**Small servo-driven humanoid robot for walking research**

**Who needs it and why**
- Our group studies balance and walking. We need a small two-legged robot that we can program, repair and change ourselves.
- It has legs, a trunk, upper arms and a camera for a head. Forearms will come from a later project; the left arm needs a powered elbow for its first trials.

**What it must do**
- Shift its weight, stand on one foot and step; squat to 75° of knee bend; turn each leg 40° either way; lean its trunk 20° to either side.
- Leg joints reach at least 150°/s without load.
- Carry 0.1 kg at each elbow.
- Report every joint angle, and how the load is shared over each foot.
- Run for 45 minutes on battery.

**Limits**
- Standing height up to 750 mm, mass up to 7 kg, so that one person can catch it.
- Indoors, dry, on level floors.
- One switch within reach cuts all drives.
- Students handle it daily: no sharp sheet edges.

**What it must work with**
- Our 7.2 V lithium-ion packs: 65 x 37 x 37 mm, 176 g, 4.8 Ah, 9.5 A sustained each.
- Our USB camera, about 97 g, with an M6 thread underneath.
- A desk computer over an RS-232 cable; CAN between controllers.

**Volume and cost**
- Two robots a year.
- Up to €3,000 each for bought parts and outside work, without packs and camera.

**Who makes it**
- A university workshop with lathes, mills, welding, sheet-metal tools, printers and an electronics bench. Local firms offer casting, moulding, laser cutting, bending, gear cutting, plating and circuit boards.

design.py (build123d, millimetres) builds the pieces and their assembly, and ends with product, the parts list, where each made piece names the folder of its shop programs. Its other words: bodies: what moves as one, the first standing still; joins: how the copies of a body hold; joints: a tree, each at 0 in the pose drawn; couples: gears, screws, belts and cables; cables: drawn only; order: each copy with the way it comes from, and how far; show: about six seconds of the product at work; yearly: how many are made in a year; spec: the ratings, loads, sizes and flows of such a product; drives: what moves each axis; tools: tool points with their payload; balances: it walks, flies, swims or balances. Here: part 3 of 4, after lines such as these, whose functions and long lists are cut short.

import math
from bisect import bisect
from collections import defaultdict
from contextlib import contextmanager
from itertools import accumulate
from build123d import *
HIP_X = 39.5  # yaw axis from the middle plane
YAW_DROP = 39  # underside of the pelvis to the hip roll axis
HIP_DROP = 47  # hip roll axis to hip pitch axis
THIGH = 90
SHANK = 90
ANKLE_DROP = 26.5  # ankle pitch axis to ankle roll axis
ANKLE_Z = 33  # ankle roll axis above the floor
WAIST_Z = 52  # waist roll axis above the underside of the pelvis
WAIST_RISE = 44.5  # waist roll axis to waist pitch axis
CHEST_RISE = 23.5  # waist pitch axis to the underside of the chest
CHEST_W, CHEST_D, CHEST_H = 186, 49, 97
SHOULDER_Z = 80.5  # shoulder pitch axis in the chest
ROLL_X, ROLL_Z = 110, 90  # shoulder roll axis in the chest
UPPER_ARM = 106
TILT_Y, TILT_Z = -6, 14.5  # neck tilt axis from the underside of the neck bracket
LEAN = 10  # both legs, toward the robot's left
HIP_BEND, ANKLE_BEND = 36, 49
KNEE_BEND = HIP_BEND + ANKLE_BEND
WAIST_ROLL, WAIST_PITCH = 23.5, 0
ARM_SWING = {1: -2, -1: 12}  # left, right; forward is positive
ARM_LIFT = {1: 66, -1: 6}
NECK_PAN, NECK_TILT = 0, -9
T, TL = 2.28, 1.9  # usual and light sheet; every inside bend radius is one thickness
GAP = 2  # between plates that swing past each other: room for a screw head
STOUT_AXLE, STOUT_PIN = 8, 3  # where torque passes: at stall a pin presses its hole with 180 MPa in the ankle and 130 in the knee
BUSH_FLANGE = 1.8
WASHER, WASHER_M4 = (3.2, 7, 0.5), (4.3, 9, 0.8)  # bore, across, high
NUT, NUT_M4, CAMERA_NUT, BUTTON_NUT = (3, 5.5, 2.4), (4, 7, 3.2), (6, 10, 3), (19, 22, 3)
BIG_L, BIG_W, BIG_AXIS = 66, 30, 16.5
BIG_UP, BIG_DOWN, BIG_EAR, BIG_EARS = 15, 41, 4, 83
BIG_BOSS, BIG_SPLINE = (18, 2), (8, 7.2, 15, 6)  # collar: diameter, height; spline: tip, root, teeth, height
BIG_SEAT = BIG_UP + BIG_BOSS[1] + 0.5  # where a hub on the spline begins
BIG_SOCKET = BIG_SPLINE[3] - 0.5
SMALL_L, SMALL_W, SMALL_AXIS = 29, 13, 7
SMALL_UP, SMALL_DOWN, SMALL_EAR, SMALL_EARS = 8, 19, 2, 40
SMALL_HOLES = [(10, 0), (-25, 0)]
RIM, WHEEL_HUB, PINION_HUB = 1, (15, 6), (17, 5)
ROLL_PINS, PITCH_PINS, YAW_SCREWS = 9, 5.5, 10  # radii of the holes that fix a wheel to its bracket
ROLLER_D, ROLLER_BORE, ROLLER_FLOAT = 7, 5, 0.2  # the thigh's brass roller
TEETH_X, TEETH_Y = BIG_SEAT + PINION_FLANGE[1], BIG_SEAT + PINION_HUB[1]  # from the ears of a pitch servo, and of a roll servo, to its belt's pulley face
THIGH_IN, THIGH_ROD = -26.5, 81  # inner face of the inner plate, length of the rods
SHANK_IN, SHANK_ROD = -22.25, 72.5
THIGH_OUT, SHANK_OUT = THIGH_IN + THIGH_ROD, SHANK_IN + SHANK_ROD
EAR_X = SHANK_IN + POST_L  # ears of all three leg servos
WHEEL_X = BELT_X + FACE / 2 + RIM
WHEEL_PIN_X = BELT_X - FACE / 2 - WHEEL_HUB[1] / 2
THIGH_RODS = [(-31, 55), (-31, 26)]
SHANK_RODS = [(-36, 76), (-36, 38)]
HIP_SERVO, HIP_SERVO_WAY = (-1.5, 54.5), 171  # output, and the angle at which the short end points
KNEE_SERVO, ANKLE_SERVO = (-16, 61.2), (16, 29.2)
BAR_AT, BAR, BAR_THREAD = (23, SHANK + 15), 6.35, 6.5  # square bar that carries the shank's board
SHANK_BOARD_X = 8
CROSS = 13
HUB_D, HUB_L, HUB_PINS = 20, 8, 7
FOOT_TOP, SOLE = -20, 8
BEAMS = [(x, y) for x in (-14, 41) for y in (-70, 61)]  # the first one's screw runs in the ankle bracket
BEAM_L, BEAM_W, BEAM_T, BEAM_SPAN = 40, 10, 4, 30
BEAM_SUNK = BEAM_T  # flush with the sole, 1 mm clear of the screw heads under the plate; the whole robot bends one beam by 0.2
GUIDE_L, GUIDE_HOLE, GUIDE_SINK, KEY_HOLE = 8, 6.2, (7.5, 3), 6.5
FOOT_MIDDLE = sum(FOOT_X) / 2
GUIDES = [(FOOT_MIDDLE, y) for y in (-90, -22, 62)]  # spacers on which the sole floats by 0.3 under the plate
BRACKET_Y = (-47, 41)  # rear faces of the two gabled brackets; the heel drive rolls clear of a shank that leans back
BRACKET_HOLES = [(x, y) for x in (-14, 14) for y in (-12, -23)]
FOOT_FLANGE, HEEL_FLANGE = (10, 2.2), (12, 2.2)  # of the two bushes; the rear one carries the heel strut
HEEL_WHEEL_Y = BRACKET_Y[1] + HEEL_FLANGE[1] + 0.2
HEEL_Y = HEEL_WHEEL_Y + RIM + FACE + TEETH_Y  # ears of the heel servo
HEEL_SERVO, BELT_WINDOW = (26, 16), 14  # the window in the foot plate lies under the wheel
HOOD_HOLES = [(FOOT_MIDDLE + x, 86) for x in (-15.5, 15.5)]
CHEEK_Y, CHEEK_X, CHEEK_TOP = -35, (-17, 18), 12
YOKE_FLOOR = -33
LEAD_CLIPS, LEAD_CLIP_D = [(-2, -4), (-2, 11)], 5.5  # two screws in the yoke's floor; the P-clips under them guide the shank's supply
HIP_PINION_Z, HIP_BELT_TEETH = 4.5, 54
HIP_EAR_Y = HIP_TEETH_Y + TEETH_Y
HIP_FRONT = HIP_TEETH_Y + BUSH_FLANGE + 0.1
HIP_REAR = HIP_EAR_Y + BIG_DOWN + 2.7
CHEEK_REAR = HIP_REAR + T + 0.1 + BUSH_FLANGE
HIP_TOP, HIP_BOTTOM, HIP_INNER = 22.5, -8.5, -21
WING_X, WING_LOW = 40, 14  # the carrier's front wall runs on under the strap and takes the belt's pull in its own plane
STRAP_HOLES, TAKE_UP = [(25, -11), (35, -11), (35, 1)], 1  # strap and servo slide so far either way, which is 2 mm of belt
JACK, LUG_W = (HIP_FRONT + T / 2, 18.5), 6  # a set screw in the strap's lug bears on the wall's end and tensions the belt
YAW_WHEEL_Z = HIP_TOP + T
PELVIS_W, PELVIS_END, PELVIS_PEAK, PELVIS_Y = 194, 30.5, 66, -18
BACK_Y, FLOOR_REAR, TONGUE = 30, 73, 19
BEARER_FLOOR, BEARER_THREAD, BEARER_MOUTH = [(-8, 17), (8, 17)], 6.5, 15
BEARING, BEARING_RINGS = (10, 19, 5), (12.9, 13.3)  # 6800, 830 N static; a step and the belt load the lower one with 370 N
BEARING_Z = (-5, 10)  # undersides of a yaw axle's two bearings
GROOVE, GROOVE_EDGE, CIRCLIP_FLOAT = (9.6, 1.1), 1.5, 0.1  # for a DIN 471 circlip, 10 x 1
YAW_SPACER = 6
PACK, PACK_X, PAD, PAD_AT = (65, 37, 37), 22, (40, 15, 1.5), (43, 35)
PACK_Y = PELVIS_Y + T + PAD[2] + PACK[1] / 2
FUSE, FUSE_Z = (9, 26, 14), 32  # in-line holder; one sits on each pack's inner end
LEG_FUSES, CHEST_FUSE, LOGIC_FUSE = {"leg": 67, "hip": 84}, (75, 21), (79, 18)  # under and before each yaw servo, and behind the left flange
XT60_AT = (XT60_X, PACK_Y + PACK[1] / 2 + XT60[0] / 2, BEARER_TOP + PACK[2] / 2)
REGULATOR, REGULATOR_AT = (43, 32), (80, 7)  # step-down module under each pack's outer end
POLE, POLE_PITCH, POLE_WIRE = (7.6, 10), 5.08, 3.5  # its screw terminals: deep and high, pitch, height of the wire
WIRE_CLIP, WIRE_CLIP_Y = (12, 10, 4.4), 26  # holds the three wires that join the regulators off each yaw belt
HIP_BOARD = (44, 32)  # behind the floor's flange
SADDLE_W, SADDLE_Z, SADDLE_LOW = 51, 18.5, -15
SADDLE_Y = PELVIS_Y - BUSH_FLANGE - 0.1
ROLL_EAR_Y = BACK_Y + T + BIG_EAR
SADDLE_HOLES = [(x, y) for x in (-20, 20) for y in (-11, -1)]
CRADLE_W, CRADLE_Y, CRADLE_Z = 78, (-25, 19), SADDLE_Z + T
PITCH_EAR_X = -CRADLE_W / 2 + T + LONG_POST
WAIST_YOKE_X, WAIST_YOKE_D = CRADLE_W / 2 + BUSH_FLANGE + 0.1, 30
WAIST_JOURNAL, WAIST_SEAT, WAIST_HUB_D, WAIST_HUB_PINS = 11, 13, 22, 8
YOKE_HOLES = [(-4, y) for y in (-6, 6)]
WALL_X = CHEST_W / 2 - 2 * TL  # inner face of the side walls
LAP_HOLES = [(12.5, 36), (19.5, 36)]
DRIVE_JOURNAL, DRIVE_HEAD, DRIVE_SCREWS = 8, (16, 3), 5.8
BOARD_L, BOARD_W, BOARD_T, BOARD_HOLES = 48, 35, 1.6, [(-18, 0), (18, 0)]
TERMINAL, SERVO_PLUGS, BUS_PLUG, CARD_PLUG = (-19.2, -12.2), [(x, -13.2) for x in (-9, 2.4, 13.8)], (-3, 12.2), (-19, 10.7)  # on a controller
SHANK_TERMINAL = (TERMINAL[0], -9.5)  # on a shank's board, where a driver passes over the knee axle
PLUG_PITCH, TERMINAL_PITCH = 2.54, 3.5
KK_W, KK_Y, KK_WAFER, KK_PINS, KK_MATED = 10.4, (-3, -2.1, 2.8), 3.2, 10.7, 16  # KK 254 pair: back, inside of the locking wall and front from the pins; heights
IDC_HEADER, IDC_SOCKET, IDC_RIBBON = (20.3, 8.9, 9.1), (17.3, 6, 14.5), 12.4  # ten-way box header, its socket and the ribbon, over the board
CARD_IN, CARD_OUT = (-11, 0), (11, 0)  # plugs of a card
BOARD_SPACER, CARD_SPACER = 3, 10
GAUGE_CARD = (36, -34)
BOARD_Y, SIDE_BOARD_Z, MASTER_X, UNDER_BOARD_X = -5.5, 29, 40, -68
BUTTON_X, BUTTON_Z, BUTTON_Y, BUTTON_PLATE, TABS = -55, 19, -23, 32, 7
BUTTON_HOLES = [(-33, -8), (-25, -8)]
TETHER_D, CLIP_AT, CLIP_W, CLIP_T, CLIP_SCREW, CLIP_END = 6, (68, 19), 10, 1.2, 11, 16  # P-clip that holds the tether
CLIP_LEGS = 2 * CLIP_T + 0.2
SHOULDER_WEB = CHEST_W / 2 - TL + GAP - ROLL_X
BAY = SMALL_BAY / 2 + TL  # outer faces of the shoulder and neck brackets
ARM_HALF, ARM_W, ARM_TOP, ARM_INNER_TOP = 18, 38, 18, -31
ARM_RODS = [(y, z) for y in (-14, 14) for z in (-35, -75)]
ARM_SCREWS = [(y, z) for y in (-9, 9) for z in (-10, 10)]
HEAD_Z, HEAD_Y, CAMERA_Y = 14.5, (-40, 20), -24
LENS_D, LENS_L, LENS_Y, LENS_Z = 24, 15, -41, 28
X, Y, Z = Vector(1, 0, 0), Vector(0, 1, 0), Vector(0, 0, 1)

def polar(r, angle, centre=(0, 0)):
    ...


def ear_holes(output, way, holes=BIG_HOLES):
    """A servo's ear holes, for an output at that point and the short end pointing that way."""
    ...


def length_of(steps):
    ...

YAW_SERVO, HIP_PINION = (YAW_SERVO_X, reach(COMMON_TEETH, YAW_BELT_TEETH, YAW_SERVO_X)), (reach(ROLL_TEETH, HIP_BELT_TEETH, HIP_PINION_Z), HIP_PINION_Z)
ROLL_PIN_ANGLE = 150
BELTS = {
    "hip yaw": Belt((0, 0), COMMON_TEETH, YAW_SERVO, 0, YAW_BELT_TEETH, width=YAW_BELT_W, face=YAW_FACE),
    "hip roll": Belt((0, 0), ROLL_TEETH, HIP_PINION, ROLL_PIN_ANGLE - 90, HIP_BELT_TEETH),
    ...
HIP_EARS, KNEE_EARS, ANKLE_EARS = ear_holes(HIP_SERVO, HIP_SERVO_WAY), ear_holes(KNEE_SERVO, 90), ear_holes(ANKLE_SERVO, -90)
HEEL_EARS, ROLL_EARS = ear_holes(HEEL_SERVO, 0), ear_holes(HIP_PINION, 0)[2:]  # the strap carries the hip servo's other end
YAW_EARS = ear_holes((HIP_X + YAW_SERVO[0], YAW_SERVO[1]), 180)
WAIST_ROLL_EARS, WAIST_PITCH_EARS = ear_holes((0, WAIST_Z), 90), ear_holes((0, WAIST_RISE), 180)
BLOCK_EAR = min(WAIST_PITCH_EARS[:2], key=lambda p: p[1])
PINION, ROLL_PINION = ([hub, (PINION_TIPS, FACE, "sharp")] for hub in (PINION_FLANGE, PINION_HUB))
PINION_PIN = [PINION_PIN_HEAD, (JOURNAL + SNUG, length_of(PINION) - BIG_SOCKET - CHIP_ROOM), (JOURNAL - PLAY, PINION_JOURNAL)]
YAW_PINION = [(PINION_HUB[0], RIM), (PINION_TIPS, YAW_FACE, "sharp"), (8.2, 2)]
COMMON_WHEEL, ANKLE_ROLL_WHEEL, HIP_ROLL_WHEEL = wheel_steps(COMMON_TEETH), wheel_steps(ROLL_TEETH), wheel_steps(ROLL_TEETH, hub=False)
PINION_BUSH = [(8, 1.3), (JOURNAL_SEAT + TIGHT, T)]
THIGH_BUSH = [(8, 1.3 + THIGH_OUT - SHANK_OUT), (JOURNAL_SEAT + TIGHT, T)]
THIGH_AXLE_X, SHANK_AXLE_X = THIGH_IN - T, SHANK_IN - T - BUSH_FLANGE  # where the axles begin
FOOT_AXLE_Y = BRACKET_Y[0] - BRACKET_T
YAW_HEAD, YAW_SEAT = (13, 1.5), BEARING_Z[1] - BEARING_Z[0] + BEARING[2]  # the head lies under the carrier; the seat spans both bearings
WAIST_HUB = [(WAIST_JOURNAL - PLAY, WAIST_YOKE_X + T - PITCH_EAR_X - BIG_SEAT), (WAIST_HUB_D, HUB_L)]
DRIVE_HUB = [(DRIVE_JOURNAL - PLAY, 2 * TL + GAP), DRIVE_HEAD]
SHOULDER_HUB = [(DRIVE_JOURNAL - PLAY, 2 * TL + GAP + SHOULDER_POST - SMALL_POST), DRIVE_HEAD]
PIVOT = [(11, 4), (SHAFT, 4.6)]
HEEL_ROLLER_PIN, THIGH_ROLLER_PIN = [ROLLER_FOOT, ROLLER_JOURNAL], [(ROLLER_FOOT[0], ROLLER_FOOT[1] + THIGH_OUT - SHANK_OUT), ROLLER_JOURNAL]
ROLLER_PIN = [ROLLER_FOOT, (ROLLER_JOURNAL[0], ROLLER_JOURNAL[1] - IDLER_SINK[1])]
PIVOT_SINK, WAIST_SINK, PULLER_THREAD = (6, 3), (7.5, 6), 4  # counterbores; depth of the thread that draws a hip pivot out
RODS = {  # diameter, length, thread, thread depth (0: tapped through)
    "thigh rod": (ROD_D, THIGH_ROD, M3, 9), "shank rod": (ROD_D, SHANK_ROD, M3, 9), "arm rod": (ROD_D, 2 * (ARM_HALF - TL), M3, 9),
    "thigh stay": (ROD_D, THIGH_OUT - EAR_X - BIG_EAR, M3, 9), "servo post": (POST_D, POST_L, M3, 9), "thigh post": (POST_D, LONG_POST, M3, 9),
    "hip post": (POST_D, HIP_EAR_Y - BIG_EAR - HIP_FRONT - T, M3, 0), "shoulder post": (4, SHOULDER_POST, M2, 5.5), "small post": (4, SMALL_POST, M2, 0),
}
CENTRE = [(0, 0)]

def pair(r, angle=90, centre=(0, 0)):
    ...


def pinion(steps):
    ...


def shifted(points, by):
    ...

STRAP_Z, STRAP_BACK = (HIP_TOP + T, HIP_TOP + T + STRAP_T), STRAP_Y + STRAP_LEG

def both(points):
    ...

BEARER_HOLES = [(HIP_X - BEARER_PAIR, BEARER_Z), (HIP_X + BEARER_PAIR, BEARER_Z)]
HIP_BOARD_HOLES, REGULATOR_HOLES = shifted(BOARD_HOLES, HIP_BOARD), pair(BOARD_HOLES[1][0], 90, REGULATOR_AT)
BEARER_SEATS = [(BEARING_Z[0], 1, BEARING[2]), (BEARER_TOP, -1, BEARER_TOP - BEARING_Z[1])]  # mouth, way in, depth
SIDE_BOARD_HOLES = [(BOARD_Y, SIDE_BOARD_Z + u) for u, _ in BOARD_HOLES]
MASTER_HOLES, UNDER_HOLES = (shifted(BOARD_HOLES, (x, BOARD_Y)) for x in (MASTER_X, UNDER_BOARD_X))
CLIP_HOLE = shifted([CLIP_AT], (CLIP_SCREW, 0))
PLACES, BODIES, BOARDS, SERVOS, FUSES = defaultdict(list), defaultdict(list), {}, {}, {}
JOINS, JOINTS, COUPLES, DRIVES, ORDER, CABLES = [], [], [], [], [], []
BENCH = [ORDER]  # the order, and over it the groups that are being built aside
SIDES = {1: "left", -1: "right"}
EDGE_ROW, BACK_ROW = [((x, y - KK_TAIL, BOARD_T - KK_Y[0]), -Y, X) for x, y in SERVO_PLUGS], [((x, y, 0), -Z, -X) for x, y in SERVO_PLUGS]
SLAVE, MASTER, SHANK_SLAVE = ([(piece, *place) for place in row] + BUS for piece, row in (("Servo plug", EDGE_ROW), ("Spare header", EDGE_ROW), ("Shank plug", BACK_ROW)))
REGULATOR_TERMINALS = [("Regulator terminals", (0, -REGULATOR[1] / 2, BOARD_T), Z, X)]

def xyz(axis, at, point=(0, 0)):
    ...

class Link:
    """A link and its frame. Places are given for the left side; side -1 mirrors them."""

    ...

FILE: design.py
class Drive:
    """A belt stage: the link that carries the servo, and the plane of the belt across an axis."""

    def __init__(self, link, joint, axis, ears, way, origin=(0, 0), teeth=TEETH_X):
        self.link, self.belt, self.kind, self.axis, self.ears, self.way, self.origin = link, BELTS[joint], joint, axis, ears, way, origin
        self.joint, self.middle = f"{SIDES[link.side]} {joint}", ears + way * (teeth + self.belt.face / 2)
        self.output = shifted([self.belt.pinion], origin)[0]
        self.rotor = Link(f"{self.joint} servo", link.frame, link.side)
        self.couple = {"follows": self.rotor.name, "drive": self.joint, "between": [None, None]}
        COUPLES.append(self.couple)
        link.hinge(self.rotor.name, self.rotor, xyz(axis, ears, self.output), axis)

    def servo(self, short_end, pinion="Pinion", size="Large"):
        tooth, z = xyz(self.axis, 0, polar(1, self.belt.pinion_angle)), self.axis * self.way
        seat = xyz(self.axis, self.ears + self.way * BIG_SEAT, self.output)
        self.link.servo(size, self.joint, self.axis, self.ears, self.way, self.output, short_end, self.rotor, tooth, self.belt.ratio)
        if pinion == "Yaw pinion":
            self.couple["between"][0] = self.rotor.fit(pinion, seat, z * 10, z=z, x=tooth)
            self.rotor.fit("Screw M4x10", seat + z * length_of(YAW_PINION), z * 12, z=z, x=tooth)
        else:
            steps = ROLL_PINION if pinion == "Roll pinion" else PINION
            with self.rotor.aside("pinion", z * 10):
                self.couple["between"][0] = self.rotor.fit(pinion, seat, z=z, x=tooth)
                journal = self.rotor.fit("Pinion pin", seat + z * (length_of(steps) - length_of(PINION_PIN[:2])), z * -20, z=z, x=tooth)
            JOINS.append([journal, self.couple["between"][0], "press"])
            if steps[0] == PINION_HUB:
                self.rotor.fit("Set screw M3x4", seat + z * PINION_HUB[1] / 2 + tooth * (BIG_SPLINE[0] / 2 + 4), tooth * 8, z=tooth, x=z)

    def band(self, *moves):
        at = xyz(self.axis, self.middle, self.origin)
        self.couple["belt"] = self.link.put(f"{self.kind.capitalize()} belt", at, xyz(self.axis, 0, (0, 1)), xyz(self.axis, 0, (1, 0)))
        self.link.step([self.couple["belt"]], *moves)
        if not moves:
            BENCH[-1][-1]["in_place"] = "threaded"

    def wheel(self, copy):
        self.couple["between"][1] = copy
        return copy

    def roller(self, face, way, plate=T):
        """The tension roller runs on a footed pin; a screw through the plate's slot, the pin and a washer clamps the pin to the plate."""
        link, axis, at = self.link, self.axis, [self.belt.roller]
        own = {"hip pitch": ("Thigh roller pin", THIGH_ROLLER_PIN, "Roller", "M3x22"), "ankle roll": ("Heel roller pin", HEEL_ROLLER_PIN, "Heel idler", "M3x20")}
        pin, steps, roller, screw = own.get(self.kind, ("Roller pin", ROLLER_PIN, "Idler", "M3x16"))
        link.row(pin, axis, face, way, at, way * 8)
        link.row(roller, axis, face + way * (steps[0][1] + ROLLER_FLOAT / 2), way, at, way * 12)
        link.row("Washer M3", axis, face + way * length_of(steps), way, at, way * 6)
        link.bolts(screw, axis, face - way * plate, -way, at, plate + length_of(steps) + WASHER[2])


# ================================================================ frames
def leg_frames(top, side):
    carrier = top * Pos(side * HIP_X, 0, -YAW_DROP)
    yoke = carrier * Rot(0, LEAN, 0)
    thigh = yoke * Pos(0, 0, -HIP_DROP) * Rot(-HIP_BEND, 0, 0) * Pos(0, 0, -THIGH)
    shank = thigh * Rot(KNEE_BEND, 0, 0) * Pos(0, 0, -SHANK)
    cross = shank * Rot(-ANKLE_BEND, 0, 0) * Pos(0, 0, -ANKLE_DROP)
    return {"hip carrier": carrier, "hip yoke": yoke, "thigh": thigh, "shank": shank, "ankle cross": cross, "foot": cross * Rot(0, -LEAN, 0)}


PELVIS = Link("pelvis", Pos(Vector(HIP_X, 0, ANKLE_Z) - leg_frames(Location(), 1)["foot"].position))
CRADLE = Link("cradle", PELVIS.frame * Pos(0, 0, WAIST_Z) * Rot(0, WAIST_ROLL, 0))
WAIST = Link("chest", CRADLE.frame * Pos(0, 0, WAIST_RISE) * Rot(WAIST_PITCH, 0, 0))
CHEST = Link("chest", WAIST.frame * Pos(0, 0, CHEST_RISE))
NECK = Link("neck", CHEST.frame * Pos(0, 0, CHEST_H + GAP) * Rot(0, 0, NECK_PAN))
HEAD = Link("head", NECK.frame * Pos(0, TILT_Y, TILT_Z) * Rot(NECK_TILT, 0, 0))
LEGS = {side: [Link(f"{name} {link}", frame, side) for link, frame in leg_frames(PELVIS.frame, side).items()] for side, name in SIDES.items()}
HIPS, FLANKS = ({side: Link(link.name, link.frame, side) for side in SIDES} for link in (PELVIS, CHEST))
SHOULDERS = {side: Link(f"{name} shoulder", CHEST.frame * Pos(side * ROLL_X, 0, SHOULDER_Z) * Rot(-ARM_SWING[side], 0, 0) * Pos(0, 0, ROLL_Z - SHOULDER_Z), side) for side, name in SIDES.items()}
ARMS = {side: Link(f"{name} arm", SHOULDERS[side].frame * Rot(0, -side * ARM_LIFT[side], 0), side) for side, name in SIDES.items()}


# ================================================================ legs
def build_foot(cross, foot):
    side, under, drive = foot.side, FOOT_TOP - T, Drive(foot, "ankle roll", Y, HEEL_Y, -1, teeth=TEETH_Y)
    block = cross.fit("Ankle cross")
    roll_axle, = cross.row("Foot axle", Y, FOOT_AXLE_Y, 1, CENTRE, -70)
    cross.pin(12, X * 6, X, block, roll_axle, d=STOUT_PIN)
    pitch_axle, = cross.row("Ankle axle", X, SHANK_AXLE_X, 1, [(0, ANKLE_DROP)], 40)
    cross.pin(12, (0, -6, ANKLE_DROP), -Y, block, pitch_axle, d=STOUT_PIN)
    cross.row("Roll sleeve", Y, CROSS / 2, 1, CENTRE, 50)
    front, rear = BRACKET_Y
    with foot.aside("front bracket", Y * -15):
        foot.bushes("Foot bush", Y, front + FOOT_FLANGE[1], -1, CENTRE, foot.fit("Ankle bracket", Y * front))
    with foot.aside("rear bracket", Y * 55):
        strut = foot.fit("Heel strut", Y * (rear + TL / 2), z=Z, x=X)
        foot.bushes("Pinion bush", Y, rear + TL + PINION_BUSH[0][1], -1, [HEEL_SERVO], strut)
        drive.roller(rear + TL, 1, TL)
        foot.bushes("Heel bush", Y, rear + HEEL_FLANGE[1], -1, CENTRE, strut, foot.fit("Heel bracket", Y * rear, Y * -40))
    wheel, = cross.row("Ankle roll wheel", Y, HEEL_WHEEL_Y, 1, CENTRE, 20)
    cross.pin(14, (7, HEEL_WHEEL_Y + length_of(ANKLE_ROLL_WHEEL) - WHEEL_HUB[1] / 2, 0), X, drive.wheel(wheel), roll_axle, d=STOUT_PIN)
    foot.fit("Foot plate", Z * (FOOT_TOP - T / 2), Z * -20, z=Z * side, x=X)
    foot.screws("M3x8", Z, under, -1, [p for y in BRACKET_Y for p in shifted(BRACKET_HOLES, (0, y)) if p not in BEAMS])
    beam_top = SOLE - ANKLE_Z - BEAM_SUNK + BEAM_T
    foot.screws("M3x10", Z, beam_top + 10, 1, BEAMS, "Set screw")
    foot.row("Nut M3", Z, FOOT_TOP, 1, BEAMS[1:], 10)
    studs = pair(BOARD_HOLES[1][0], 90, GAUGE_CARD)
    foot.screws("M3x10", Z, under, -1, studs)
    BOARDS["foot", side] = foot.board(Z, FOOT_TOP, 1, GAUGE_CARD, Y, (), "Gauge card", ())
    foot.row("Nut M3", Z, FOOT_TOP + BOARD_SPACER + BOARD_T, 1, studs, 6)
    drive.band(Y * 20)
    with foot.aside("heel", Y * 60):
        with foot.aside("servo"):
            drive.servo(0, "Roll pinion")
        with foot.aside("hood", Y * 65):
            foot.clinch(foot.fit(f"{SIDES[side].capitalize()} heel hood"), Z, FOOT_TOP + T, 1, HOOD_HOLES)
        foot.bolts("M3x10", Y, HEEL_Y - BIG_EAR, -1, HEEL_EARS, BIG_EAR + T)
    foot.screws("M3x6", Z, under, -1, HOOD_HOLES)
    with foot.aside("sole", Z * -20):
        foot.fit("Sole", (FOOT_MIDDLE, 0, -ANKLE_Z))
        for x, y in BEAMS:
            beam = foot.fit("Sensor beam", (x, y, beam_top - BEAM_T), Z * 8)
            JOINS.append([foot.fit("Strain gauge", (x, y - 7, beam_top), Z * 5), beam, "glue"])
    foot.row("Guide spacer", Z, under, -1, GUIDES, -14)
    foot.row("Washer M3", Z, under - GUIDE_L, -1, GUIDES, -6)
    foot.bolts("M3x14", Z, under - GUIDE_L - WASHER[2], -1, GUIDES, WASHER[2] + GUIDE_L + T)
    return pitch_axle


def build_shank(thigh, shank, cross, foot):
    inner, outer, axes = SHANK_IN - T, SHANK_OUT + T, [(0, 0), (0, SHANK)]
    knee, ankle = Drive(shank, "knee", X, EAR_X, 1), Drive(shank, "ankle pitch", X, EAR_X, 1)
    shank.bushes("Axle bush", X, inner - BUSH_FLANGE, 1, axes, shank.fit("Inner shank plate", X * (inner + T / 2)))
    shank.row("Servo post", X, SHANK_IN, 1, KNEE_EARS + ANKLE_EARS, 10)
    shank.row("Shank rod", X, SHANK_IN, 1, SHANK_RODS, 10)
    shank.screws("M3x10", X, inner, -1, KNEE_EARS + ANKLE_EARS + SHANK_RODS)
    for drive, short_end in ((knee, 90), (ankle, -90)):
        with shank.aside(f"{drive.kind} servo", X * 80):
            drive.servo(short_end)
    shank.screws("M3x10", X, EAR_X + BIG_EAR, 1, KNEE_EARS + ANKLE_EARS)
    with shank.aside("board", Z * 40):
        shank.fit("Board bar", xyz(X, SHANK_IN + SHANK_ROD / 2, BAR_AT), z=Z, x=X)
        BOARDS["leg", shank.side] = shank.board(Y, BAR_AT[0] - BAR / 2, -1, (SHANK_BOARD_X, BAR_AT[1]), X * shank.side, piece="Shank board", carries=SHANK_SLAVE)
    shank.screws("M3x8", X, inner, -1, [BAR_AT])
    with cross.aside("foot", X * 6, Z * -60):
        ankle_axle = build_foot(cross, foot)
    knee_axle, = thigh.row("Knee axle", X, THIGH_AXLE_X, 1, CENTRE, 20)
    for drive, link, piece, axle, z, way in ((ankle, cross, "Common wheel", ankle_axle, ANKLE_DROP, 1), (knee, thigh, "Knee wheel", knee_axle, 0, -1)):
        drive.band(X * 30)
        wheel, = link.row(piece, X, WHEEL_X, -1, [(0, z)], 35)
        link.pin(14, (WHEEL_PIN_X, 7 * way, z), Y * way, drive.wheel(wheel), axle, out=(Y * 32 * way, X * 40), d=STOUT_PIN)
    with shank.aside("outer plate", X * 30):
        plate = shank.fit("Outer shank plate", X * (outer - T / 2))
        shank.bushes("Axle bush", X, outer + BUSH_FLANGE, -1, axes[:1], plate)
        shank.bushes("Knee bush", X, outer + BUSH_FLANGE, -1, axes[1:], plate)
        shank.bushes("Pinion bush", X, SHANK_OUT - PINION_BUSH[0][1], 1, [KNEE_SERVO, ANKLE_SERVO], plate)
        knee.roller(SHANK_OUT, -1)
        ankle.roller(SHANK_OUT, -1)
    shank.screws("M3x10", X, outer, 1, SHANK_RODS)
    shank.screws("M3x8", X, outer, 1, [BAR_AT])
    return knee_axle


def build_yoke(yoke, roll, pitch):
    bracket = yoke.fit(f"{SIDES[yoke.side].capitalize()} hip yoke")
    yoke.bushes("Axle bush", Y, CHEEK_REAR - BUSH_FLANGE, 1, CENTRE, bracket)
    yoke.step([yoke.put("Lead clip", (x - CLIP_SCREW, y, YOKE_FLOOR), -Z, X) for x, y in LEAD_CLIPS], Z * -10)
    yoke.row("Washer M3", Z, YOKE_FLOOR - CLIP_LEGS, -1, LEAD_CLIPS, -6)
    yoke.bolts("M3x10", Z, YOKE_FLOOR + T, 1, LEAD_CLIPS, T + CLIP_LEGS + WASHER[2])
    wheel, = yoke.row("Hip roll wheel", Y, CHEEK_Y + T, 1, CENTRE, 15, xyz(Y, 0, polar(1, ROLL_PIN_ANGLE - 90)))
    yoke.bushes("Hip bush", Y, CHEEK_Y, 1, CENTRE, bracket, roll.wheel(wheel))
    for p in pair(ROLL_PINS, ROLL_PIN_ANGLE):
        yoke.pin(10, xyz(Y, CHEEK_Y, p), -Y, bracket, wheel)
    wheel = yoke.fit("Hip pitch wheel", (SHANK_OUT, 0, -HIP_DROP), Z * -30, z=-X, x=Y)
    for p in pair(PITCH_PINS, 90, (0, -HIP_DROP)):
        yoke.pin(10, xyz(X, SHANK_OUT + T, p), X, bracket, wheel)
    pitch.band(X * -15, Z * -50)  # endless: it goes on before the axle closes the yoke
    axle, = yoke.row("Hip axle", X, THIGH_AXLE_X, 1, [(0, -HIP_DROP)], 90)
    yoke.pin(14, (WHEEL_PIN_X, -7, -HIP_DROP), -Y, pitch.wheel(wheel), axle)

def build_thigh(yoke, thigh, roll, knee_axle):
    inner, outer, hip, drive = THIGH_IN - T, THIGH_OUT + T, [(0, THIGH)], Drive(thigh, "hip pitch", X, EAR_X, 1)
    with thigh.aside("inner plate", X * -100):
        thigh.bushes("Axle bush", X, THIGH_IN + BUSH_FLANGE, -1, hip, thigh.fit("Inner thigh plate", X * (inner + T / 2)))
        thigh.row("Thigh post", X, THIGH_IN, 1, HIP_EARS[2:], 10)
        thigh.row("Thigh rod", X, THIGH_IN, 1, THIGH_RODS, 10)
        thigh.screws("M3x10", X, inner, -1, HIP_EARS[2:] + THIGH_RODS)
        with thigh.aside("servo", X * 80):
            drive.servo(HIP_SERVO_WAY)
            thigh.row("Thigh stay", X, EAR_X + BIG_EAR, 1, HIP_EARS[:2], 10)
            thigh.screws("M3x10", X, EAR_X, -1, HIP_EARS[:2])
        thigh.screws("M3x10", X, EAR_X + BIG_EAR, 1, HIP_EARS[2:])
    with yoke.aside("bracket", X * 13, Z * 60):
        build_yoke(yoke, roll, drive)
    with thigh.aside("outer plate", X * 30):
        plate = thigh.fit("Outer thigh plate", X * (outer - T / 2))
        thigh.bushes("Axle bush", X, THIGH_OUT - BUSH_FLANGE, 1, hip, plate)
        thigh.bushes("Thigh bush", X, THIGH_OUT - THIGH_BUSH[0][1], 1, [HIP_SERVO], plate)
        drive.roller(THIGH_OUT, -1)
    thigh.screws("M3x10", X, outer, 1, HIP_EARS[:2] + THIGH_RODS)
    hub, = thigh.row("Knee hub", X, outer, 1, CENTRE, 12)
    for p in pair(HUB_PINS):
        thigh.pin(10, xyz(X, outer + HUB_L, p), X, hub, plate)
    thigh.pin(24, (outer + HUB_L / 2, -12, 0), -Y, hub, knee_axle, d=STOUT_PIN)


def pivot(link, axis, wall, way, at=CENTRE):
    """An idle pivot, screwed to a wall's outer face."""
    link.row("Pivot", axis, wall + way * length_of(PIVOT), -way, at, way * 10)
    link.screws("M3x10", axis, wall + way * (length_of(PIVOT) - PIVOT_SINK[1]), way, at)


def build_carrier(carrier, yoke, roll, yaw):
    hand, front, rear = SIDES[carrier.side].capitalize(), HIP_FRONT + T, HIP_REAR + T
    roll.band()  # hung on its wheel before the carrier shuts it in, and hooked over the pinion afterwards
    with carrier.aside("bracket", Z * 60):
        bracket = carrier.fit(f"{hand} hip carrier")
        carrier.bushes("Axle bush", Y, HIP_FRONT - BUSH_FLANGE, 1, CENTRE, bracket)
        carrier.clinch(bracket, Y, HIP_REAR, -1, CENTRE)
        carrier.clinch(bracket, Z, HIP_TOP, -1, STRAP_HOLES)
        wheel, = carrier.row("Yaw wheel", Z, YAW_WHEEL_Z, 1, CENTRE, 10)
        axle, = carrier.row("Yaw axle", Z, HIP_TOP - YAW_HEAD[1], 1, CENTRE, -40)
        JOINS.extend([axle, seat, "press"] for seat in (bracket, yaw.wheel(wheel)))
        carrier.screws("M3x8", Z, HIP_TOP, -1, pair(YAW_SCREWS))
        with carrier.aside("servo", Z * -45):
            roll.servo(0, "Roll pinion", "Hip")
            carrier.row("Hip post", Y, front, 1, ROLL_EARS, -10)
            carrier.row("Ear clamp", Y, HIP_EAR_Y, 1, [(ROLL_EARS[0][0], HIP_PINION_Z)], 6)
            carrier.screws("M3x12", Y, HIP_EAR_Y + TL, 1, ROLL_EARS)
        carrier.screws("M3x8", Y, HIP_FRONT, -1, ROLL_EARS)
    JOINS.append([*yoke.row("Hip pivot", Y, CHEEK_Y, 1, CENTRE, -18), f"Hip bush-{len(PLACES['Hip bush'])}", "glue"])  # medium retaining compound, so that it can be drawn
    pivot(carrier, Y, rear, 1)
    with carrier.aside("strap", Y * -40):
        strap = carrier.fit(f"{hand} hip strap")
        carrier.bushes("Pinion bush", Y, STRAP_BACK + PINION_BUSH[0][1], -1, [HIP_PINION], strap)
    carrier.screws("M3x6", X, WING_X + 6, 1, [JACK], "Set screw")  # it draws the belt taut before the screws of strap and servo are tightened
    carrier.row("Washer M3", Z, STRAP_Z[1], 1, STRAP_HOLES, 6)
    carrier.screws("M3x10", Z, STRAP_Z[1] + WASHER[2], 1, STRAP_HOLES)
    yaw.band(Z * 40)


def build_leg(side, yaw):
    carrier, yoke, thigh, shank, cross, foot = LEGS[side]
    hips, name, lean = HIPS[side], SIDES[side], side * LEAN  # the ranges are each joint's own; the controller keeps one leg off the other
    hips.hinge(f"{name} hip yaw", carrier, (HIP_X, 0, 0), Z, (-45, 45))
    # Inward is positive. Outward the servo stands in the way, the sooner the more the hip is bent: the controller allows 21 degrees upright, 18 at 36 of bend and 12 at 60.
    carrier.hinge(f"{name} hip roll", yoke, (0, 0, 0), Y, (-21, 70), lean)
    yoke.hinge(f"{name} hip pitch", thigh, Z * -HIP_DROP, -X, (-60, 60), HIP_BEND)
    thigh.hinge(f"{name} knee", shank, (0, 0, 0), X, (-12, 88), KNEE_BEND)
    shank.hinge(f"{name} ankle pitch", cross, (0, 0, 0), -X, (-30, 60), ANKLE_BEND)
    # Past 55 degrees of bend the foot's outer edge nears the shank, and the controller allows 30 degrees of roll toward it.
    cross.hinge(f"{name} ankle roll", foot, (0, 0, 0), Y, (-35, 35), -lean)
    with hips.aside(f"{name} leg", Z * -45):
        roll = Drive(carrier, "hip roll", Y, HIP_EAR_Y, -1, teeth=TEETH_Y)
        build_thigh(yoke, thigh, roll, build_shank(thigh, shank, cross, foot))
        build_carrier(carrier, yoke, roll, yaw)
    clip = carrier.fit("Circlip", Z * (YAW_DROP + BEARING_Z[1] + BEARING[2] + CIRCLIP_FLOAT), Z * 8)
    JOINS.append([clip, f"Yaw axle-{len(PLACES['Yaw axle'])}", "snap"])


# ================================================================ pelvis and waist
def fuse_holder(link, name, piece, on, at, out, wide, along, *moves):
    """An in-line holder, taped to a face; its ways are out from the face, across its width and along its current."""
    middle = Vector(at) + out * FUSE[0] / 2
    JOINS.append([link.fit(piece, middle, *moves, z=wide, x=out), on, "glue"])
    FUSES[name, link.side] = middle, wide, along


def build_pelvis():
    PELVIS.fit("Pelvis back", Y * BACK_Y)
    drives = {side: Drive(hips, "hip yaw", Z, T + YAW_SPACER + BIG_EAR, -1, (HIP_X, 0), BIG_SEAT + RIM) for side, hips in HIPS.items()}
    for side, hips in HIPS.items():
        with hips.aside(f"{SIDES[side]} bearer", Y * -20):
            bearer = hips.fit("Bearer", X * HIP_X)
            for z, (_, way, _) in zip(BEARING_Z, BEARER_SEATS):
                outer = hips.put("Bearing outer ring", (HIP_X, 0, z))
                hips.step([outer, LEGS[side][0].put("Bearing inner ring", Z * (YAW_DROP + z))], Z * -12 * way)
                JOINS.append([outer, bearer, "press"])
                if way > 0:
                    LEGS[side][0].fit("Yaw sleeve", Z * (YAW_DROP + z + BEARING[2]), Z * 22)
        hips.screws("M3x8", Y, BACK_Y + T, 1, BEARER_HOLES)
    with PELVIS.aside("floor", Z * -50):
        floor = PELVIS.fit("Pelvis floor")
        PELVIS.clinch(floor, Z, 0, -1, both(REGULATOR_HOLES))
        PELVIS.clinch(floor, Y, FLOOR_REAR + T, -1, both(HIP_BOARD_HOLES))
    for side, hips in HIPS.items():
        hips.screws("M3x8", Z, 0, -1, shifted(BEARER_FLOOR, (HIP_X, 0)))
        BOARDS["regulator", side] = hips.board(Z, T, 1, REGULATOR_AT, Y * side, piece="Regulator", carries=REGULATOR_TERMINALS)
        BOARDS["hip", side] = hips.board(Y, FLOOR_REAR + 2 * T, 1, HIP_BOARD, X * -side)
    with PELVIS.aside("front plate", Y * -20):
        front = PELVIS.fit("Pelvis front", Y * PELVIS_Y)
        PELVIS.bushes("Axle bush", Y, PELVIS_Y - BUSH_FLANGE, 1, [(0, WAIST_Z)], front)
    PELVIS.screws("M3x8", Y, PELVIS_Y, -1, both(BEARER_HOLES), "Cap screw")
    for side, hips in HIPS.items():
        hips.row("Servo spacer", Z, T, 1, YAW_EARS, 10)
        with hips.aside(f"{SIDES[side]} yaw servo", Z * 90):
            drives[side].servo(180, "Yaw pinion")
        hips.screws("M3x16", Z, drives[side].ears, 1, YAW_EARS)
        hips.row("Nut M3", Z, 0, -1, YAW_EARS, -8)
        case = DRIVES[-1]["by"][0]
        for board, x in LEG_FUSES.items():
            fuse_holder(hips, board, "Branch fuse", case, (x, YAW_SERVO[1], drives[side].ears - BIG_UP), -Z, X, Y, Z * -10)
        fuse_holder(hips, "chest", "Branch fuse", case, xyz(Y, YAW_SERVO[1] - BIG_W / 2, CHEST_FUSE), -Y, Z, -X, Y * -2, Z * 45)
        JOINS.append([hips.fit("Wire clip", (HIP_X, WIRE_CLIP_Y, 0), Z * -10), floor, "glue"])
    fuse_holder(PELVIS, "logic", "Logic fuse", floor, xyz(Y, FLOOR_REAR + 2 * T, LOGIC_FUSE), Y, X, Z, Y * 10)
    return front, drives


def build_cradle():
    wall = CRADLE_W / 2
    cradle = CRADLE.fit("Cradle")
    CRADLE.bushes("Waist bush", X, wall + BUSH_FLANGE, -1, [(0, WAIST_RISE)], cradle)
    CRADLE.clinch(cradle, X, T - wall, 1, [(0, WAIST_RISE)])
    saddle = CRADLE.fit("Saddle", (0, 0, 0), Z * -15)
    with CRADLE.aside("rest", X * 5, Z * 45):
        rest = CRADLE.fit("Servo rest", Z * (CRADLE_Z + T))
        JOINS.extend([insert, rest, "press"] for insert in CRADLE.row("Insert", Z, CRADLE_Z + T, -1, SADDLE_HOLES[:2], -8))  # melted in
    CRADLE.screws("M3x10", Z, SADDLE_Z, -1, SADDLE_HOLES[:2])
    CRADLE.bolts("M3x8", Z, SADDLE_Z, -1, SADDLE_HOLES[2:], 2 * T)
    with CRADLE.aside("servo", Z * 45):
        CRADLE.servo("Large", "waist pitch", X, PITCH_EAR_X, 1, (0, WAIST_RISE), 180, WAIST, Z)
        CRADLE.row("Thigh post", X, T - wall, 1, WAIST_PITCH_EARS[2:], -10)
        CRADLE.screws("M3x10", X, PITCH_EAR_X + BIG_EAR, 1, WAIST_PITCH_EARS[2:])
        CRADLE.fit("Ear block", Y * BLOCK_EAR[0], X * 10)
        CRADLE.screws("M3x10", X, PITCH_EAR_X, -1, [BLOCK_EAR])
    CRADLE.screws("M3x10", X, -wall, -1, WAIST_PITCH_EARS[2:])
    CRADLE.screws("M3x10", X, wall, 1, [BLOCK_EAR])
    return saddle


def build_waist(front):
    PELVIS.hinge("waist roll", CRADLE, Z * WAIST_Z, Y, (-25, 25), WAIST_ROLL)
    CRADLE.hinge("waist pitch", WAIST, Z * WAIST_RISE, X, (-15, 18), WAIST_PITCH)
    with CRADLE.aside("waist", Z * 50):
        saddle = build_cradle()
    seat, face = ROLL_EAR_Y - BIG_SEAT, SADDLE_Y - T
    with PELVIS.aside("waist servo", Y * 110):
        PELVIS.servo("Large", "waist roll", Y, ROLL_EAR_Y, -1, (0, WAIST_Z), 90, CRADLE, Z)
        shaft, = CRADLE.row("Waist shaft", Y, seat, -1, CENTRE, -10, Z)
        CRADLE.fit("Set screw M3x3", (0, seat - BIG_SOCKET / 2, BIG_SPLINE[0] / 2 + 3), Z * 8, z=Z, x=X)
    PELVIS.bolts("M3x10", Y, ROLL_EAR_Y, 1, WAIST_ROLL_EARS[:2], BIG_EAR + T)
    PELVIS.screws("M3x10", Y, ROLL_EAR_Y, 1, WAIST_ROLL_EARS[2:])
    PELVIS.step([PELVIS.put("Nut M3", xyz(Y, BACK_Y, p), -Y, X) for p in WAIST_ROLL_EARS[2:]], Y * -4, Z * -12)
    hub, = CRADLE.row("Hub", Y, face, -1, CENTRE, -12, Z)
    for p in pair(HUB_PINS, 0):
        CRADLE.pin(10, xyz(Y, face - HUB_L, p), -Y, hub, saddle)
    CRADLE.pin(24, (0, face - HUB_L / 2, -12), -Z, hub, shaft)
    with WAIST.aside("upper body", Z * 50):
        yoke = build_chest()
    end = PITCH_EAR_X + BIG_SEAT + length_of(WAIST_HUB)
    hub, = WAIST.row("Waist hub", X, PITCH_EAR_X + BIG_SEAT, 1, CENTRE, 25, Z)
    for p in pair(WAIST_HUB_PINS, 0):
        WAIST.pin(10, xyz(X, end, p), X, hub, yoke)
    WAIST.screws("M4x20", X, end - WAIST_SINK[1], 1, CENTRE, "Cap screw")
    pivot(CRADLE, X, -CRADLE_W / 2, -1, [(0, WAIST_RISE)])
    for side, hips in HIPS.items():
        pad_copy = hips.fit("Pack pad", (PAD_AT[0], PELVIS_Y + T, PAD_AT[1]), Y * 3, X * 80)
        middle = Vector(PACK_X + PACK[0] / 2, PACK_Y, XT60_AT[2])
        with hips.aside(f"{SIDES[side]} pack", X * 90):
            pack = hips.put("Battery pack", middle)
            hips.step([pack, hips.put("Pack cells", middle)])
            fuse = hips.fit("Fuse holder", (PACK_X - FUSE[0] / 2, PACK_Y, FUSE_Z), X * -10)
            patch = hips.fit("Pack patch", middle + X * PACK[0] / 2, X * 5, z=Z, x=Y * -side)
            socket = hips.fit("Pack socket", XT60_AT, Y * 10, z=Z * side, x=X)
        JOINS.extend([[pad_copy, front, "glue"], *[[part, pack, "glue"] for part in (fuse, patch, socket)]])  # self-adhesive tape
        JOINS.append([pack, pad_copy, "glue"])  # hook and loop: unplugged, the pack peels off and slides out sideways to be charged
        hips.fit("Pack plug", XT60_AT, X * 20, z=Z * side, x=X)


# ================================================================ chest, arms and head
def small_servo(link, turns, joint, axis, wall, output, short_end, phase, *moves, post="Small post"):
    """A small servo on two posts behind a wall's inner face; its output points along the axis."""
    ears, points = wall - RODS[post.lower()][1] - SMALL_EAR, ear_holes(output, short_end, SMALL_HOLES)
    with link.aside(f"{joint} servo", *moves):
        link.servo("Small", joint, axis, ears, 1, output, short_end, turns, phase)
        link.row(post, axis, ears + SMALL_EAR, 1, points, 6)
        link.screws("M2x6", axis, ears, -1, points, "Pan screw")
    link.screws("M2x6", axis, wall + TL, 1, points, "Pan screw")


def drive_hub(link, axis, face, at, phase, piece="Drive hub"):
    """The hub goes through the driven bracket's outer face onto the spline."""
    journal = (DRIVE_HUB if piece == "Drive hub" else SHOULDER_HUB)[0][1]
    link.row(piece, axis, face - journal, 1, [at], journal + 3, phase)
    link.screws("M2x10" if piece == "Drive hub" else "M2x20", axis, face + DRIVE_HEAD[1], 1, [at], "Cap screw")
    link.screws("M2x5", axis, face + DRIVE_HEAD[1], 1, pair(DRIVE_SCREWS, 90 if phase == xyz(axis, 0, (1, 0)) else 0, at), "Cap screw")


def build_arm(side):
    flank, shoulder, arm, name = FLANKS[side], SHOULDERS[side], ARMS[side], SIDES[side]
    flank.hinge(f"{name} shoulder pitch", shoulder, (CHEST_W / 2, 0, SHOULDER_Z), -X, (-90, 90), ARM_SWING[side])
    shoulder.hinge(f"{name} shoulder roll", arm, (0, 0, 0), -Y, (5, 90), ARM_LIFT[side])
    with shoulder.aside("bracket", X * 15):
        shoulder.clinch(shoulder.fit(f"{name.capitalize()} shoulder bracket"), Y, TL - BAY, 1, CENTRE)
    drive_hub(shoulder, X, SHOULDER_WEB + TL, (0, SHOULDER_Z - ROLL_Z), Z, "Shoulder hub")
    small_servo(shoulder, arm, f"{name} shoulder roll", Y, BAY - TL, (0, 0), 90, X, Y * -3.4, X * 30)
    with arm.aside("upper arm", X * 70):
        arm.clinch(arm.fit("Arm yoke", z=Z * side, x=X), X, ARM_HALF - 2 * TL, -1, ARM_SCREWS)
        arm.fit("Outer arm plate", X * (ARM_HALF - TL / 2), X * 10)
        arm.screws("M3x6", X, ARM_HALF, 1, ARM_SCREWS)
        if side > 0:  # the forearms are not fitted, and only the left arm has its elbow servo
            elbow = Link("left elbow", arm.frame)
            arm.hinge("left elbow", elbow, Z * -UPPER_ARM, X, (-90, 90))
            small_servo(arm, elbow, "left elbow", X, ARM_HALF - TL, (0, -UPPER_ARM), -90, Z, X * -15)
        arm.row("Arm rod", X, TL - ARM_HALF, 1, ARM_RODS, -10)
        arm.screws("M3x8", X, ARM_HALF, 1, ARM_RODS)
        arm.fit("Inner arm plate", X * (TL / 2 - ARM_HALF), X * -10)
        arm.screws("M3x8", X, -ARM_HALF, -1, ARM_RODS)
    drive_hub(arm, Y, BAY + GAP + TL, (0, 0), X)
    pivot(shoulder, Y, -BAY, -1)


def build_head():
    tilt, top = (TILT_Y, TILT_Z), HEAD_Z + TL
    CHEST.hinge("neck pan", NECK, Z * CHEST_H, Z, (-90, 90), NECK_PAN)
    NECK.hinge("neck tilt", HEAD, (0, *tilt), X, (-20, 45), NECK_TILT)  # panned past 30 degrees the chin is over the chest, and the controller allows 40 down
    with NECK.aside("bracket", Z * 15):
        NECK.clinch(NECK.fit("Neck bracket"), X, TL - BAY, 1, [tilt])
    drive_hub(NECK, Z, TL, (0, 0), Y)
    small_servo(NECK, HEAD, "neck tilt", X, BAY - TL, tilt, 180, Z, X * -3.4, Z * 30)
    with HEAD.aside("camera", Z * 30):
        HEAD.fit("Head plate")
        HEAD.screws("M6x12", Z, HEAD_Z, -1, [(0, CAMERA_Y)])
        HEAD.row("Nut M6", Z, top, 1, [(0, CAMERA_Y)], 14)
        stem = Vector(0, CAMERA_Y, top + CAMERA_NUT[2])
        front = stem + (0, LENS_Y + LENS_L, LENS_Z)
        HEAD.step([HEAD.put("Camera shell", stem), HEAD.put("Focus ring", front, -Y, X), HEAD.put("Lens", front, -Y, X)], Z * 12)
    drive_hub(HEAD, X, BAY + GAP + TL, (0, 0), Z)
    pivot(NECK, X, -BAY, -1, [tilt])


def build_chest():
    tray, master = CHEST.fit("Chest tray"), TL + BOARD_SPACER + BOARD_T
    CHEST.clinch(tray, Z, TL, 1, UNDER_HOLES[:1])
    for flank in FLANKS.values():
        flank.clinch(tray, X, CHEST_W / 2, 1, SIDE_BOARD_HOLES[:1])
    with WAIST.aside("yoke", Z * -15):
        yoke = WAIST.fit("Waist yoke")
        WAIST.bushes("Axle bush", X, BUSH_FLANGE - WAIST_YOKE_X, -1, CENTRE, yoke)
    CHEST.bolts("M3x8", Z, -T, -1, YOKE_HOLES, T + TL)
    BOARDS["master"] = CHEST.board(Z, TL, 1, (MASTER_X, BOARD_Y), X, (), carries=MASTER)
    CHEST.row("Card spacer", Z, master, 1, MASTER_HOLES, 14)
    CHEST.screws("M3x12", Z, -T, -1, MASTER_HOLES[:1])
    CHEST.screws("M3x10", Z, 0, -1, MASTER_HOLES[1:])
    CHEST.fit("Serial card", (MASTER_X, BOARD_Y, master + CARD_SPACER), Z * 8)
    CHEST.screws("M3x6", Z, master + CARD_SPACER + BOARD_T, 1, MASTER_HOLES)
    BOARDS["Serial card"], legs = Link(CHEST.name, PLACES["Serial card"][-1]), TL + CLIP_LEGS
    CHEST.fit("Tether clip", (*CLIP_AT, TL), Z * 10)
    CHEST.row("Washer M4", Z, legs, 1, CLIP_HOLE, 6)
    CHEST.bolts("M4x10", Z, legs + WASHER_M4[2], 1, CLIP_HOLE, legs + WASHER_M4[2])
    with CHEST.aside("button", Z * 15, Y * -60):
        at = [(BUTTON_X, BUTTON_Z)]
        CHEST.clinch(CHEST.fit("Button angle"), Z, 2 * TL, 1, UNDER_HOLES[1:])
        CHEST.step([CHEST.put(piece, xyz(Y, BUTTON_Y, at[0]), -Y, X) for piece in ("Button barrel", "Button cap")], Y * -40)
        CHEST.row("Button nut", Y, BUTTON_Y + TL, 1, at, 40)
    CHEST.bolts("M3x10", Z, -T, -1, BUTTON_HOLES, T + 2 * TL)
    BOARDS["waist"] = CHEST.board(Z, 0, -1, (UNDER_BOARD_X, BOARD_Y), -X, ("M3x10", "M3x8"))
    with CHEST.aside("arch", Z * 50):
        arch = CHEST.fit("Chest arch")
        for flank in FLANKS.values():
            flank.clinch(arch, X, WALL_X, -1, LAP_HOLES)
            flank.clinch(arch, X, WALL_X + TL, 1, SIDE_BOARD_HOLES[1:])
        small_servo(CHEST, NECK, "neck pan", Z, CHEST_H - TL, (0, 0), 180, Y, Z * -15)
        for side, flank in FLANKS.items():
            small_servo(flank, SHOULDERS[side], f"{SIDES[side]} shoulder pitch", X, WALL_X, (0, SHOULDER_Z), 90, Z, X * -5, Y * -40, post="Shoulder post")
    for side, flank in FLANKS.items():
        flank.screws("M3x6", X, CHEST_W / 2, 1, LAP_HOLES)
        BOARDS["arm", side] = flank.board(X, WALL_X, -1, (BOARD_Y, SIDE_BOARD_Z), Z * side, ("M3x8", "M3x10"))
        build_arm(side)
    build_head()
    return yoke


PELVIS_FRONT, YAW_DRIVES = build_pelvis()
for leg_side in SIDES:
    build_leg(leg_side, YAW_DRIVES[leg_side])
build_waist(PELVIS_FRONT)


# ================================================================ cables
GREY, RED_EDGE, BLUE, BLACK = "#a4a8c4 plastic", "#a83850 plastic", "#2858c8 plastic", "#181818 plastic"
SERVO_WIRES = [BLACK, "#c82828 plastic", "#e8c040 plastic", "#2f8f5a plastic"]  # ground, supply, pulse, wiper
GAUGE_WIRES = ["#3f9a3f plastic", "white plastic", "#2f78b8 plastic", "#d8b030 plastic"]
WIRE_D, POWER_D, PACK_D, GAUGE_D, BUS_D, CARD_D, USB_D = 1.2, 1.9, 2.4, 1.3, 1.27, 1, 3.2
LAY, LONG_LAY = 13, 26  # one twist, in wire diameters; the long one where leads flex at hips and knees
SWING, SPAN = 48, 10  # degrees from one listed point of a cable to the next; over more than so many mm, less


def via(link, *points, flat=X):
    """Stations of a cable's way on one link; flat is the step from core to core where the cable lies flat."""
    return [(link.name, link.point(p), link.way(flat)) for p in points]


def course(way, step, held=0.3):
    """A smooth line inside the stations' corners, as (link, point, heading, flat, length so far). Across a joint it hangs free."""
    rows = [(k, p, flat) for k, (_, p, flat) in enumerate(way)]
    for _ in range(3):
        rows = [rows[0], *[tuple(u * (1 - f) + v * f for u, v in zip(a, b)) for a, b in zip(rows, rows[1:]) for f in (0.25, 0.75)], rows[-1]]
    far = [0, *accumulate((b[1] - a[1]).length for a, b in zip(rows, rows[1:]))]
    count, line = round(far[-1] / step), []
    for s in (far[-1] * n / count for n in range(count + 1)):
        i = min(bisect(far, s), len(far) - 1)
        f = (s - far[i - 1]) / (far[i] - far[i - 1])
        k, p, flat = (u * (1 - f) + v * f for u, v in zip(rows[i - 1], rows[i]))
        if way[math.floor(k)][0] == way[math.ceil(k - 1e-9)][0] or abs(k - round(k)) < held:
            line.append((way[round(k)][0], p, (rows[i][1] - rows[i - 1][1]).normalized(), flat, s))
    return line


def heading_at(points, k):
    steps = [b - a for a, b in zip(points[max(k - 1, 0):k + 1], points[max(k, 1):k + 2])]
    return sum((step / step.dot(step) for step in steps), Vector()).normalized()


def lay(d, finishes, links, wires):
    """Wires that run together. They are listed at their ends, on both sides of each joint, and wherever they have swung so far since."""
    headings, listed, swung = [[heading_at(wire, k) for k in range(len(links))] for wire in wires], [0], 0
    for k in range(1, len(links) - 1):
        swung += max(way[k - 1].get_angle(way[k]) for way in headings)
        if swung > SWING * min(1, SPAN / (wires[0][k] - wires[0][listed[-1]]).length) or len(set(links[k - 1:k + 2])) > 1:
            listed, swung = listed + [k], 0
    for finish, wire, way in zip(finishes, wires, headings):
        CABLES.append({"d": d, "finish": finish, "through": [[links[k], *[[round(v, 2) for v in row[k]] for row in (wire, way)]] for k in listed + [-1]]})


def cord(d, finish, way):
    links, points, *_ = zip(*course(way, 1.5 * d, 0.1))
    lay(d, [finish], links, [points])


def ribbon(d, cores, way):
    """Flat cable, core by core; it turns the shorter way from station to station. Its red core lies on pin 1 at both ends."""
    for k in range(1, len(way)):
        way[k] = (*way[k][:2], way[k][2] * math.copysign(1, way[k][2].dot(way[k - 1][2]) + 1e-6))
    links, points, flats = zip(*[(link, p, (flat - heading * flat.dot(heading)).normalized()) for link, p, heading, flat, _ in course(way, 3)])
    lay(d, [RED_EDGE] + [GREY] * (cores - 1), links, [[p + flat * d * (core - (cores - 1) / 2) for p, flat in zip(points, flats)] for core in range(cores)])


def twist(d, finishes, way, pitch=LAY):
    """Twisted wires that fan out to their pins at both ends."""
    line, wires, side, count = course(way, LAY * d / 8), [[] for _ in finishes], way[0][2], len(finishes)
    for _, p, heading, _, s in line:
        side, fans = (side - heading * side.dot(heading)).normalized(), [max(0, min(1, 1.5 - run / (5 * d))) for run in (s, line[-1][4] - s)]
        for k, wire in enumerate(wires):
            u, v = polar(d / 2 / math.sin(math.pi / count), 360 * (s / (pitch * d) + k / count))
            wire.append(p + (side * u + heading.cross(side) * v) * (1 - max(fans)) + (way[0][2] * fans[0] + way[-1][2] * fans[1]) * (k - (count - 1) / 2))
    lay(d, finishes, [station[0] for station in line], wires)


def plug(board, at, depth, rise, flat):
    """Out of a socket on a board."""
    return via(BOARDS[board], (*at, BOARD_T + depth), (*at, BOARD_T + rise), flat=flat)


def servo_lead(joint, board, output, way):
    """From the short end of a servo's case to an output of a controller."""
    end, depth = (SMALL_AXIS, 4 - SMALL_DOWN) if any(word in joint for word in ("shoulder", "neck", "elbow")) else (BIG_AXIS, 6 - BIG_DOWN)
    start = via(SERVOS[joint], (end, 0, depth), (end + 5, 0, depth), flat=Y * WIRE_D)
    at, up, along = (BACK_ROW if board[0] == "leg" else EDGE_ROW)[output]
    twist(WIRE_D, SERVO_WIRES, start + way + via(BOARDS[board], *[up * (KK_MATED + s) + at for s in (4.5, -1.5)], flat=along * PLUG_PITCH), LONG_LAY if board[0] in ("leg", "hip") and "ankle roll" not in joint else LAY)


def terminal(board, level=0):
    """Out of a controller's power terminal, which takes one wire of 1.5 mm2 a pole, or two of 0.75 in a twin ferrule."""
    x, y, z = *(SHANK_TERMINAL if board[0] == "leg" else TERMINAL), BOARD_T + 3 + level
    return via(BOARDS[board], (x, y - 3, z), (x, y - 11, z), flat=X * TERMINAL_PITCH)


def regulator(side, x, level=0):
    """Out of a regulator's terminals."""
    y, z = -REGULATOR[1] / 2, BOARD_T + POLE_WIRE + level
    return via(BOARDS["regulator", side], (x, y + 2, z), (x, y - 8, z), flat=X * POLE_PITCH)


def tab(side, level):
    """Out of the button: each pack has a pole, in at the upper (1) and out at the lower (-1) tab."""
    x, z = BUTTON_X + side * TABS / 2, BUTTON_Z + level * TABS / 2
    return via(CHEST, (x, BUTTON_Y + 34, z), (x, BUTTON_Y + 43, z))


def power(start, way, end, d=POWER_D):
    twist(d, [BLUE, BLACK], start + way + end[::-1], LONG_LAY)


def branch(name, side, leads, way, end, d):
    """Two leads from a regulator's pads: plus runs through a fuse and ground beside it, and from there they go on twisted."""
    hips, (middle, wide, along), half, beside = HIPS[side], FUSES[name, side], FUSE[1] / 2, (FUSE[2] + d) / 2 + 0.3
    for finish, lead, at, reached in zip((BLUE, BLACK), leads, (middle, middle + wide * beside), (-half, half)):
        cord(d, finish, via(hips, *lead, *[at + along * s for s in sorted({-half - 5, -half, reached})]))
    power(via(hips, *[middle + wide * beside / 2 + along * (half + s) for s in (0, 5)], flat=wide * beside), way, end, d)


def bus(start, way, end):
    """A length of the ten-way ribbon from one controller's socket to the next; each end is (board, the socket's side that it leaves by)."""
    first, last = (via(BOARDS[board], *[(BUS_PLUG[0], BUS_PLUG[1] + row * out, BOARD_T + IDC_RIBBON) for out in (0.7, 7)]) for board, row in (start, end))
    ribbon(BUS_D, 10, first + way + last[::-1])


def foot_ribbon(side, way, x, across_foot):
    """Down the shank's front and under its servo; beside the ankle cross, close to both axes, a loop lies ready for their whole range"""
    *_, shank, cross, foot = LEGS[side]
    loop = via(shank, (x, -32.5, 26), (x, -32.5, 8), (x, -29, 1.5), (x, -20, 1), (x, -12, -2)) + via(cross, (x, 2, 17), (x, 15, 15), (x, 20, 8)) + via(foot, (x, 17, -5), (x, 6, -10), (x, -8, -13))
    ribbon(CARD_D, 8, plug(("leg", side), CARD_PLUG, 2, 12, Y) + way + loop + across_foot + plug(("foot", side), CARD_IN, 2, 7, Y)[::-1])


def wire_left_foot():
    *_, shank, _, foot = LEGS[1]
    foot_ribbon(1, via(shank, (-10, -7, 112), flat=Z) + via(shank, (-7, -22, 106), flat=X - Z) + via(shank, (-6, -32, 90), (-6, -32, 76), (-7, -32, 50)), -13,
                via(foot, (-10, -24, -16), flat=X + Y * 0.5) + via(foot, (6, -36, -16), (18, -38, -13), (24, -38, 0), flat=Y) + via(foot, (34, -41, 2), flat=X + Y))
    gauge_leads(1, [
        via(foot, (39, -28, -4), (50, -42, 0), (44, -61, -5), (33, -59, -7), (37, -50, -11), (54, -60, -15), (60, -76, -19), (57, -84, -22.5), (47, -84, -23.5), (-4, -84, -23.5)),
        via(foot, (39, -15, -5), (57, -7, -11), (60, 18, -20), (60, 44, -22.5), (46, 43, -23.5), (-2, 46.5, -23.5)),
        via(foot, (43, -30, -5), (55, -42, -4), (50, -65, -8), (37, -64, -13), (43, -54, -19), (58, -62, -18), (59, -78, -24), (50, -80.5, -23.5)),
        via(foot, (44, -20, -5), (60, -8, -15), (63, 22, -20), (61, 50, -23), (49, 50, -23.5))])


def wire_right_foot():
    *_, shank, _, foot = LEGS[-1]
    foot_ribbon(-1, via(shank, (24, -6, 112), flat=Z) + via(shank, (15, -20, 103), (12, -32, 90), (12, -32, 76), (12, -32, 50)), 13,
                via(foot, (15, -22, -15), (22, -32, -10), (29, -36, 1), (35, -43, 2)))
    gauge_leads(-1, [  # the spare length lies in loops
        via(foot, (42, -26, 1), (57, -50, -8), (76, -85, -4), (66, -104, -22), (43, -98, -17), (44, -78, -2), (66, -78, -2), (74, -88, -16), (61, -85, -22.5), (43, -81, -23.5), (-4, -84, -23.5)),
        via(foot, (45, -23, 0), (64, -56, -2), (76, -96, 0), (71, -110, -22), (58, -102, -16), (56, -82, 4), (70, -66, -6), (64, -1, -19), (60, 40, -22.5), (46, 43, -23.5), (-3, 47, -23.5)),
        via(foot, (44, -28, -4), (43, -57, -4), (32, -74, -2), (24, -86, -11), (38, -98, -17), (64, -96, -10), (78, -82, -4), (74, -72, -20), (59, -79, -23.5), (50, -80, -23.5)),
        via(foot, (44, -17.5, -5), (60, -8, -12), (63, 22, -20), (60, 48, -23), (52, 50, -23.5))])


def gauge_leads(side, ways):
    """A three-core lead from the card to each beam's gauges."""
    for k, ((x, y), finish, way) in enumerate(zip(BEAMS, GAUGE_WIRES, ways)):
        z = SOLE - ANKLE_Z - BEAM_SUNK + BEAM_T + GAUGE_D / 2 + 0.2
        cord(GAUGE_D, finish, plug(("foot", side), (CARD_OUT[0], 1.4 * (1.5 - k)), 2, 8, Y) + way + via(LEGS[side][-1], (x + 3, y - 11, z), (x, y - 9, z)))
